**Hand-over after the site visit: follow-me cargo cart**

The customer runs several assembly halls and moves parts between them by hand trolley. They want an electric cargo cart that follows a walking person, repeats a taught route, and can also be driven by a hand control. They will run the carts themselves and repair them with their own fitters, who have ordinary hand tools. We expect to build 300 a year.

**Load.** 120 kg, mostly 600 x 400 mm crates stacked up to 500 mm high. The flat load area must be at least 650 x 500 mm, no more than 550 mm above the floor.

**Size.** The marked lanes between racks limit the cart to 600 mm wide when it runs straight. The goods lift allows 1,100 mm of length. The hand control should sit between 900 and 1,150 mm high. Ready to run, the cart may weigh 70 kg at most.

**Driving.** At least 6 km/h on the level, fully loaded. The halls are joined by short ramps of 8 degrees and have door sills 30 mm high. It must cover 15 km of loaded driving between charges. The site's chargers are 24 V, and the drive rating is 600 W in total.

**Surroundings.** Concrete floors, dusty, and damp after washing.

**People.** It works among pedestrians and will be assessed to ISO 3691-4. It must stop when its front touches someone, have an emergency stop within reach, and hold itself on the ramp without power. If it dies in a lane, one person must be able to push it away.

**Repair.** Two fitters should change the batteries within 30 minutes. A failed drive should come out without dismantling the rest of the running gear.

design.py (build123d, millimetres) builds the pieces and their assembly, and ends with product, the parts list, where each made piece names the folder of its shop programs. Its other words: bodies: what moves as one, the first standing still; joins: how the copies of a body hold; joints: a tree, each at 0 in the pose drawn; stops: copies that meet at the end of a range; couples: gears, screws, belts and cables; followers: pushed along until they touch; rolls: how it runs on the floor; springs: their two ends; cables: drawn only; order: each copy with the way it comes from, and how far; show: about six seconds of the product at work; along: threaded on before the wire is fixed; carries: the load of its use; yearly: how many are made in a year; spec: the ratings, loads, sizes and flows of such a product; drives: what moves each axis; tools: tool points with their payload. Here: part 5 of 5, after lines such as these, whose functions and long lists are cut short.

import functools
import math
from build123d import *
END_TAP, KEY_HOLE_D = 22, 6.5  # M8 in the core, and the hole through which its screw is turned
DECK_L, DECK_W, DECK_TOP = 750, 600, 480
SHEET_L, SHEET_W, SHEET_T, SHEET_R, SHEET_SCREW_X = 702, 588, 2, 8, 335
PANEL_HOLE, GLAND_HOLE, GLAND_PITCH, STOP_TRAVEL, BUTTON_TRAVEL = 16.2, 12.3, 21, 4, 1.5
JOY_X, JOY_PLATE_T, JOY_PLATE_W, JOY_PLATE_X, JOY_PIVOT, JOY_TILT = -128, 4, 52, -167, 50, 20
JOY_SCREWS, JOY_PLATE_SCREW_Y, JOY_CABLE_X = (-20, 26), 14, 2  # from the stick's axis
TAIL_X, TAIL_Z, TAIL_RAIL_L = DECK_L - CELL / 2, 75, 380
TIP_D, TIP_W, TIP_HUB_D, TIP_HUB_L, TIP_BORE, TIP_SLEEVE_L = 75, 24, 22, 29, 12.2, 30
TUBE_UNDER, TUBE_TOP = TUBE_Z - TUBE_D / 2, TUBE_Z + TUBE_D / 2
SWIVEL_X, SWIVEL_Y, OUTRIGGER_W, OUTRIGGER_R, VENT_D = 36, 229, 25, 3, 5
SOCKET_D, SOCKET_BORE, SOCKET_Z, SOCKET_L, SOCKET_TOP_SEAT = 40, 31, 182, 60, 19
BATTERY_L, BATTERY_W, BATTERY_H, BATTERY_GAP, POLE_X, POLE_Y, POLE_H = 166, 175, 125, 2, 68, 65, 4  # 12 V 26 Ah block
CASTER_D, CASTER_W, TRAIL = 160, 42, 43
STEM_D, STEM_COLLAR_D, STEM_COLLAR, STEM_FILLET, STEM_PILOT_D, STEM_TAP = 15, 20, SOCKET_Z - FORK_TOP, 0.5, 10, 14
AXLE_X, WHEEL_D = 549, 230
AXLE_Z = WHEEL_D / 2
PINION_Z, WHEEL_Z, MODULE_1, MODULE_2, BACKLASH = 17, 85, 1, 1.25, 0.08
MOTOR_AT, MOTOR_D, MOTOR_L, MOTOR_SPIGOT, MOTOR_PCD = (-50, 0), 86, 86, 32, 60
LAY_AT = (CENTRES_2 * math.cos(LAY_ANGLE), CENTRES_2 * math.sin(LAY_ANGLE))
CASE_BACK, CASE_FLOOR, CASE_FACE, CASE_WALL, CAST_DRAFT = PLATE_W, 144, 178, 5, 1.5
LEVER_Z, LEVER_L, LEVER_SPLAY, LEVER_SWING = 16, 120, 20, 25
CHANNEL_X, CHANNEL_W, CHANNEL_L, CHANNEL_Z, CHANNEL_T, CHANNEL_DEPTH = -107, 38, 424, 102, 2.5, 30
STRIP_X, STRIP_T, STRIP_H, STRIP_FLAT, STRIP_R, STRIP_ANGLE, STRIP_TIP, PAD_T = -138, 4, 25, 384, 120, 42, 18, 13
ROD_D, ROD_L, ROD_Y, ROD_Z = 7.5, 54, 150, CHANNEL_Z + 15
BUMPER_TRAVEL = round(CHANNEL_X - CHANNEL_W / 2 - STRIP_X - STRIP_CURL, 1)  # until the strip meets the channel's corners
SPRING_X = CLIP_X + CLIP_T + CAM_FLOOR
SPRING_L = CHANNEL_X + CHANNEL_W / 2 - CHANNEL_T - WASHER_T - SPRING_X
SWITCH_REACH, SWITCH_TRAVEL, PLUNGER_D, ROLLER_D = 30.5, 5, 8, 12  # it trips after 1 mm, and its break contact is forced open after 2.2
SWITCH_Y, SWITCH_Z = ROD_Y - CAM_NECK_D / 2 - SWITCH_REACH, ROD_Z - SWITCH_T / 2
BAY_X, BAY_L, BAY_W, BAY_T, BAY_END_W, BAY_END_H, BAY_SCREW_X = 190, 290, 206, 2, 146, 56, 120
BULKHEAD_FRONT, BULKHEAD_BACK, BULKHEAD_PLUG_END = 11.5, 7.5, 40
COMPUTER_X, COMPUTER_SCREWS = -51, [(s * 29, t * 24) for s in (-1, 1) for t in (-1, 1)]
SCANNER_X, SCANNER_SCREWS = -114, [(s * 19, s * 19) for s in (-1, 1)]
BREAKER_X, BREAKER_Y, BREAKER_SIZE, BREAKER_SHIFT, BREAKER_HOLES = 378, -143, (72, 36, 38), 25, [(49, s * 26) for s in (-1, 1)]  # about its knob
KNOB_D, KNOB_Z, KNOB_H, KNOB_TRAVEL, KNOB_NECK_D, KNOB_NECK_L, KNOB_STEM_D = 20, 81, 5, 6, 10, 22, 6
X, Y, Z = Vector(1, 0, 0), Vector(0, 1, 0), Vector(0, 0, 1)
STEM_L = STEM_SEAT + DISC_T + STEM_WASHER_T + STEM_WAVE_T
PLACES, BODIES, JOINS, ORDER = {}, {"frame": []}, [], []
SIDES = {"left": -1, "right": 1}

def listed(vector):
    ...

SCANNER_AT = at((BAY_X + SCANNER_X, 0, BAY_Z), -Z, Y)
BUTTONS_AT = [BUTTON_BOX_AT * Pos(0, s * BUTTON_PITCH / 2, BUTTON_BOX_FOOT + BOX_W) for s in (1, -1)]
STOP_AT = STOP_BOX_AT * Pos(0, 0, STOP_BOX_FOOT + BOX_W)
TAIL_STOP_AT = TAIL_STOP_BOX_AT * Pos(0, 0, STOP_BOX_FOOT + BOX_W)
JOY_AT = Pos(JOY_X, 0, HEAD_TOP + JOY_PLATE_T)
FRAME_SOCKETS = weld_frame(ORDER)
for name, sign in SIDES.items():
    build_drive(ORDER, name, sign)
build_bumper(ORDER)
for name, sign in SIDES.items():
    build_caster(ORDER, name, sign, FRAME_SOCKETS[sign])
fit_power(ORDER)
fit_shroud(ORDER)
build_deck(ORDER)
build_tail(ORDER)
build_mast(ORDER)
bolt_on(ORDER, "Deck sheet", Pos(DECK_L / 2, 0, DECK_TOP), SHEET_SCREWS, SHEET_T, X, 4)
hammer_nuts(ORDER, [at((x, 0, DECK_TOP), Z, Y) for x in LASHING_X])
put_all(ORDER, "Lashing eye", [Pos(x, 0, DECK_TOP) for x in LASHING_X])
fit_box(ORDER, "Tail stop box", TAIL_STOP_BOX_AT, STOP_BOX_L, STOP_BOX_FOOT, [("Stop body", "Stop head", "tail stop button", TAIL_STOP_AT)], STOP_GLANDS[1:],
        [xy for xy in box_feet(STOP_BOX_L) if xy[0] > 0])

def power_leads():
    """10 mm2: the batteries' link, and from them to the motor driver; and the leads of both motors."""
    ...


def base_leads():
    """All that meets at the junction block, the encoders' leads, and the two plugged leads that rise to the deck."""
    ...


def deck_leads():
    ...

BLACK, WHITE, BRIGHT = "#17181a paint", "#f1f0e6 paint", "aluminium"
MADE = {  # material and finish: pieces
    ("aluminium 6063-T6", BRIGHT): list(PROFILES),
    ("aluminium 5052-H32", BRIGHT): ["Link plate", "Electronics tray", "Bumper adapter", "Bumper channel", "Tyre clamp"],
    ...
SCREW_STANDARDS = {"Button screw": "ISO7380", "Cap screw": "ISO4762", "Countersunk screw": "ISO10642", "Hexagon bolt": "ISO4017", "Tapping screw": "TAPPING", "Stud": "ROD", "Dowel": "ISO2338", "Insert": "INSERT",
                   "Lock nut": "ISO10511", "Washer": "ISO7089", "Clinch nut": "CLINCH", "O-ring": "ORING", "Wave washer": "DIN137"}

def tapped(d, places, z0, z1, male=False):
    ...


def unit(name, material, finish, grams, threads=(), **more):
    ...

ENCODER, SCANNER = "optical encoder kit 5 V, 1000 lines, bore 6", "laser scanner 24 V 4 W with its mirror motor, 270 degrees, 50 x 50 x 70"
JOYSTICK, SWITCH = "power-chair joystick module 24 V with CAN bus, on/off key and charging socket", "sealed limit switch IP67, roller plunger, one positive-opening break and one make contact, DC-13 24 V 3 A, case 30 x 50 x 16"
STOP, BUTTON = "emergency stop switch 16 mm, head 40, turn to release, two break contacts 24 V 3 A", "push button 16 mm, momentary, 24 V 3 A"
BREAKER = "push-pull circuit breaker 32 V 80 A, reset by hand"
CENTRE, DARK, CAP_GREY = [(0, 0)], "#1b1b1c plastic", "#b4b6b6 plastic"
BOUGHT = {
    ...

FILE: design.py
    "Battery": unit("sealed lead-acid battery 12 V 26 Ah, 166 x 175 x 125, M5 poles, with folding handle", "ABS", "#2a2b2e plastic", 8000, tapped(5, [(POLE_X, s * POLE_Y) for s in (-1, 1)], BATTERY_H + POLE_H, BATTERY_H - 7)),
    "Battery strap": unit("lashing strap 25 mm with cam buckle", "webbing", DARK, 45, flexible=True),
    "Link fuse": unit("covered fuse holder for an M5 battery pole, with fuse 32 V 100 A", "PA6", DARK, 40),
    "Pole boot": unit("clip-on insulating boot for a battery terminal, 10 mm2", "rubber", "black rubber", 3),
    "Precharge resistor": unit("wirewound resistor 22 ohm 25 W in an aluminium housing", "aluminium", BRIGHT, 16),
    "Battery plug": unit("two-pole battery plug 120 A, a mated pair", "PC", "grey plastic", 170),
    "Logic fuse": unit("blade fuse holder with fuse 32 V 5 A", "PA6", DARK, 12),
    "Ring terminal": unit("ring terminal M5 for 10 mm2", "copper", "nickel", 4),
    "Motor driver": unit("dual DC motor driver 24 V, 2 x 40 A, with two encoder counters, isolated enable and forward inputs that bear 60 V either way, and CAN bus", "aluminium", BLACK, 380),
    "Breaker": unit(BREAKER, "PA6", DARK, 110),
    "Breaker knob": unit(BREAKER, "PA6", "#9aa02c plastic", 8),
    "Junction block": unit("distribution block 12 poles, 32 V 5 A, with six keyed sockets and a diode terminal", "PA6", "grey plastic", 40),
    "Power relay": unit("DC contactor 24 V, coil 4 W, contact 100 A, with mirror contact", "PA6", DARK, 150),
    "Trunk socket": unit("round keyed panel socket M20 x 1, 12 pins, 32 V 5 A", "zinc", "nickel", 17, tapped(20, CENTRE, 0, BULKHEAD_FRONT, True)),
    "Trunk plug": unit("round keyed cable plug with ring M20 x 1, 12 contacts, 32 V 5 A", "zinc", "nickel", 26, tapped(20, CENTRE, BAY_T + 3.5, BULKHEAD_FRONT)),
    "Trunk nut": unit("panel nut M20 x 1, 23 across flats", "brass", "nickel", 4, tapped(20, CENTRE, 0, 3)),
    "Supply socket": unit("round keyed panel socket M16 x 1, 2 pins, 32 V 7 A", "zinc", "nickel", 12, tapped(16, CENTRE, 0, BULKHEAD_FRONT, True)),
    "Supply plug": unit("round keyed cable plug with ring M16 x 1, 2 contacts, 32 V 7 A", "zinc", "nickel", 18, tapped(16, CENTRE, BAY_T + 3.5, BULKHEAD_FRONT)),
    "Computer": unit("single-board computer 5 V 6 W in a ribbed case", "aluminium", BLACK, 150, tapped(3, COMPUTER_SCREWS, 0, 7)),
    "Scanner base": unit(SCANNER, "aluminium", "#d9601c paint", 95, tapped(3, SCANNER_SCREWS, 0, 7)),
    "Scanner window": unit(SCANNER, "PC", "#201318 plastic", 20),
    "Scanner rotor": unit(SCANNER, "aluminium", "chrome", 15),
    "Joystick base": unit(JOYSTICK, "ABS", "#26272a plastic", 170, tapped(5, [(x, 0) for x in JOY_SCREWS], 0, 10)),
    "Joystick top": unit(JOYSTICK, "ABS", "#26272a plastic", 150),
    "Joystick lever": unit(JOYSTICK, "ABS", DARK, 30),
    "Stop body": unit(STOP, "PA6", "#e8c21a plastic", 14, tapped(16, CENTRE, 0, -12, True)),
    "Stop head": unit(STOP, "PA6", "#d2362c plastic", 12),
    "Button body": unit(BUTTON, "PA6", DARK, 7, tapped(16, CENTRE, 0, -10, True)),
    "Button cap": unit(BUTTON, "PA6", DARK, 1),
    "Panel nut": unit("panel nut M16 x 1, 19 across flats", "brass", "nickel", 3, tapped(16, CENTRE, 0, 3)),
    "Gland nut": unit("lock nut for cable gland M12 x 1.5, 15 across flats", "PA6", DARK, 0.4, tapped(12, CENTRE, 0, 3)),
    "Switch case": unit(SWITCH, "PBT-GF30", DARK, 50),
    "Switch plunger": unit(SWITCH, "stainless steel", "stainless steel", 12)}
for name in PLACES:
    kind, _, size = name.rpartition(" ")
    if kind in SCREW_STANDARDS:
        BOUGHT[name] = {"bought": f"{SCREW_STANDARDS[kind]} {size}", **({"finish": "zinc steel"} if "screw" in kind else {})}
    elif name.startswith("Bearing"):
        BOUGHT[name] = {"bought": "BEARING " + name.split()[1]}
BOUGHT["Cap screw M6x10"]["finish"] = "blackened steel"


def joint(name, kind, place, axis, on="frame", **more):
    return {"name": name, "type": kind, "on": on, "moves": name, "at": listed(place), "axis": listed(axis), **more}


JOINTS = [joint("bumper", "slide", (STRIP_X, ROD_Y, ROD_Z), X, range=[0, BUMPER_TRAVEL]),  # struck at a tip it also yaws by 1.6 degrees
          joint("joystick", "ball", (JOY_AT * Pos(0, 0, JOY_PIVOT)).position, Z, range=[-JOY_TILT, JOY_TILT], holds_by=["Joystick lever-1", "Joystick top-1"]),
          joint("stop button", "slide", STOP_AT.position, X, range=[0, STOP_TRAVEL], holds_by=["Stop head-1", "Stop body-1"]),
          joint("tail stop button", "slide", TAIL_STOP_AT.position, -Y, range=[0, STOP_TRAVEL], holds_by=["Stop head-2", "Stop body-2"]),
          joint("breaker knob", "slide", (BREAKER_X, BREAKER_Y, TUBE_TOP + KNOB_Z), Z, range=[0, KNOB_TRAVEL], holds_by=["Breaker knob-1", "Breaker-1"]),
          joint("scanner rotor", "hinge", SCANNER_AT.position, Z)]
for k, (name, seat) in enumerate(zip(("follow button", "start button"), BUTTONS_AT), 1):
    JOINTS.append(joint(name, "slide", seat.position, -Z, range=[0, BUTTON_TRAVEL], holds_by=[f"Button cap-{k}", f"Button body-{k}"]))
for name, sign in SIDES.items():
    JOINTS += [joint(f"{name} {part}", "hinge", (AXLE_X + x, sign * w, AXLE_Z + z), Y) for part, (x, z), w in (("wheel", (0, 0), CASE_FACE), ("layshaft", LAY_AT, CASE_FLOOR), ("armature", MOTOR_AT, CASE_BACK))]
    JOINTS += [joint(f"{name} swivel", "hinge", (SWIVEL_X, sign * SWIVEL_Y, SOCKET_Z), Z),
               joint(f"{name} caster wheel", "hinge", (SWIVEL_X + TRAIL, sign * SWIVEL_Y, CASTER_D / 2), Y, f"{name} swivel"),
               joint(f"{name} anti-tip wheel", "hinge", (TAIL_X, sign * (TAIL_RAIL_L + TIP_SLEEVE_L) / 2, TAIL_Z), Y),
               joint(f"{name} switch plunger", "slide", (CHANNEL_X, sign * SWITCH_Y, ROD_Z), Y * -sign, range=[0, SWITCH_TRAVEL])]
HANDS = list(enumerate(SIDES, 1))
# Pulled up, a release lever latches with its brake open, and the cart can be pushed
JOINTS += [joint(f"{hand} release", "hinge", (AXLE_X + MOTOR_AT[0], SIDES[hand] * (CASE_BACK - MOTOR_L - LEVER_Z), AXLE_Z), -Y, range=[0, LEVER_SWING], holds_by=[f"Brake release-{k}", f"Brake magnet-{k}"]) for k, hand in HANDS]
PIECES = {name: {"folder": name.lower().replace(" ", "_").replace("-", "_"), "material": material, "finish": finish} for (material, finish), names in MADE.items() for name in names}
PIECES["Tail rail"]["threads"] = tapped(8, CENTRE, 0, END_TAP) + tapped(8, CENTRE, TAIL_RAIL_L, TAIL_RAIL_L - END_TAP)
PIECES["Caster stem"]["threads"] = tapped(6, CENTRE, STEM_L, STEM_L - STEM_TAP)

product = {
    "name": "Follow-me cargo cart",
    "yearly": 300,
    "pieces": {**PIECES, **BOUGHT},
    "bodies": BODIES,
    "joins": JOINS,
    "joints": JOINTS,
    "stops": [{"joint": "bumper", "at": 0, "between": ["E-clip-1", "Plain bush-1"]}, {"joint": "bumper", "at": BUMPER_TRAVEL, "between": ["Bumper strip-1", "Bumper channel-1"]}],
    "couples": [{"follows": f"{hand} {follows}", "drive": f"{hand} {drive}", "ratio": -WHEEL_Z / PINION_Z, "between": [f"{pinion}-{k}", f"{gear}-{k}"]}
                for k, hand in HANDS for follows, drive, pinion, gear in (("layshaft", "wheel", "Layshaft", "Output gear"), ("armature", "layshaft", "Motor armature", "First gear"))],
    "followers": [{"joint": f"{hand} switch plunger", "between": [f"Switch plunger-{k}", f"Bumper cam-{k}"], "toward": -1} for k, hand in HANDS],
    "springs": [{"copy": f"Bumper spring-{k}", "from": ["bumper", [SPRING_X, SIDES[hand] * ROD_Y, ROD_Z]], "to": ["frame", [SPRING_X + SPRING_L, SIDES[hand] * ROD_Y, ROD_Z]]} for k, hand in HANDS],
    "drives": [*({"joint": f"{hand} wheel", "by": [f"Motor can-{k}", f"Motor armature-{k}"], "rated": 16, "peak": 40, "speed": 1008, "brake": True} for k, hand in HANDS),
               {"joint": "scanner rotor", "by": ["Scanner base-1", "Scanner rotor-1"], "rated": 0.002, "peak": 0.005, "speed": 14400}],
    "rolls": {"along": [-1, 0, 0], "wheels": [[f"{hand} {wheel}", f"{tyre}-{k}"] for k, hand in HANDS for wheel, tyre in (("wheel", "Drive tyre"), ("caster wheel", "Caster tyre"))]},
    "tools": [{"on": "Deck sheet-1", "at": [DECK_L / 2, 0, DECK_TOP + SHEET_T], "payload_kg": 120}],
    "carries": [{"on": ["Deck sheet-1"], "newtons": 1200}],
    # 24 V power, 80 A: two batteries and their 100 A link fuse -> 120 A plug -> 80 A breaker -> power relay -> motor driver, in 10 mm2 wire.
    #   The driver feeds each motor (16 A steady, 40 A peak) by a 7 mm lead, and counts each encoder (70 kHz) by a grey one.
    # 24 V logic, 2 A: breaker -> 5 A fuse -> red wires and supply plug -> the control board's 4 A fuse -> joystick, and the switch that the joystick's on/off key wakes.
    #   That feeds converter, scanner and stop loop. A 2.5 A charger at the joystick's socket feeds back through both fuses, and blocks driving.
    # 5 V, 2 A: the control board's converter. It feeds microcontroller, gyro, computer and buzzer.
    # Stop loop, 1.3 A: both release levers' switches -> both stop buttons -> both bumper switches -> two force-guided relays, which hold themselves -> trunk lead -> junction block.
    #   From there it feeds both brake coils (0.5 A each, black leads), the power relay's coil and the driver's enable input, so all fall when it opens, whatever the motors generate.
    #   A two-way clamp lets the loop swing to -39 V, so that the coils' current is gone in 20 ms.
    #   The bumper pushes its switches open. Their make contacts, in series, tell the board at each push that both have worked.
    #   The stop buttons' second contacts, in series, break the relays' return. They pull in only by the start button, through their own break contacts and the power relay's mirror contact.
    #   From behind the stop buttons, the junction block's diode and 22 ohms charge the driver before the power relay closes. The resistor sits at that relay's stud, so no thin wire can draw over 1.3 A from the power side.
    #   Held down, the start button bridges a pressed bumper; the driver's forward input stays dead, so the cart can only back off.
    # Signals: joystick (black lead), board and driver share a CAN bus; both buttons (grey lead, by the stop box) go to the board; scanner to computer; computer to board.
    "cables": power_leads() + base_leads() + deck_leads(),
    "order": ORDER,
    "show": [{"move": {"follow button": BUTTON_TRAVEL}, "seconds": 0.3},
             {"move": {"follow button": 0, "joystick.tilt": 12}, "seconds": 0.4},
             {"move": {"roll": 700, "scanner rotor": 1440}, "seconds": 2.2},
             {"move": {"bumper": BUMPER_TRAVEL, "joystick.tilt": 0}, "seconds": 0.4},
             {"move": {"start button": BUTTON_TRAVEL}, "seconds": 0.2},
             {"move": {"bumper": 0, "left swivel": 180, "right swivel": -180, "joystick.tilt": -12}, "seconds": 0.9},
             {"move": {"roll": 0, "scanner rotor": 2880, "start button": 0}, "seconds": 1.8},
             {"move": {"stop button": STOP_TRAVEL, "joystick.tilt": 0}, "seconds": 0.4}],
    "spec": {"grams": 55000, "volts": 24, "watts": 600, "size": [None, DECK_W, None]}}
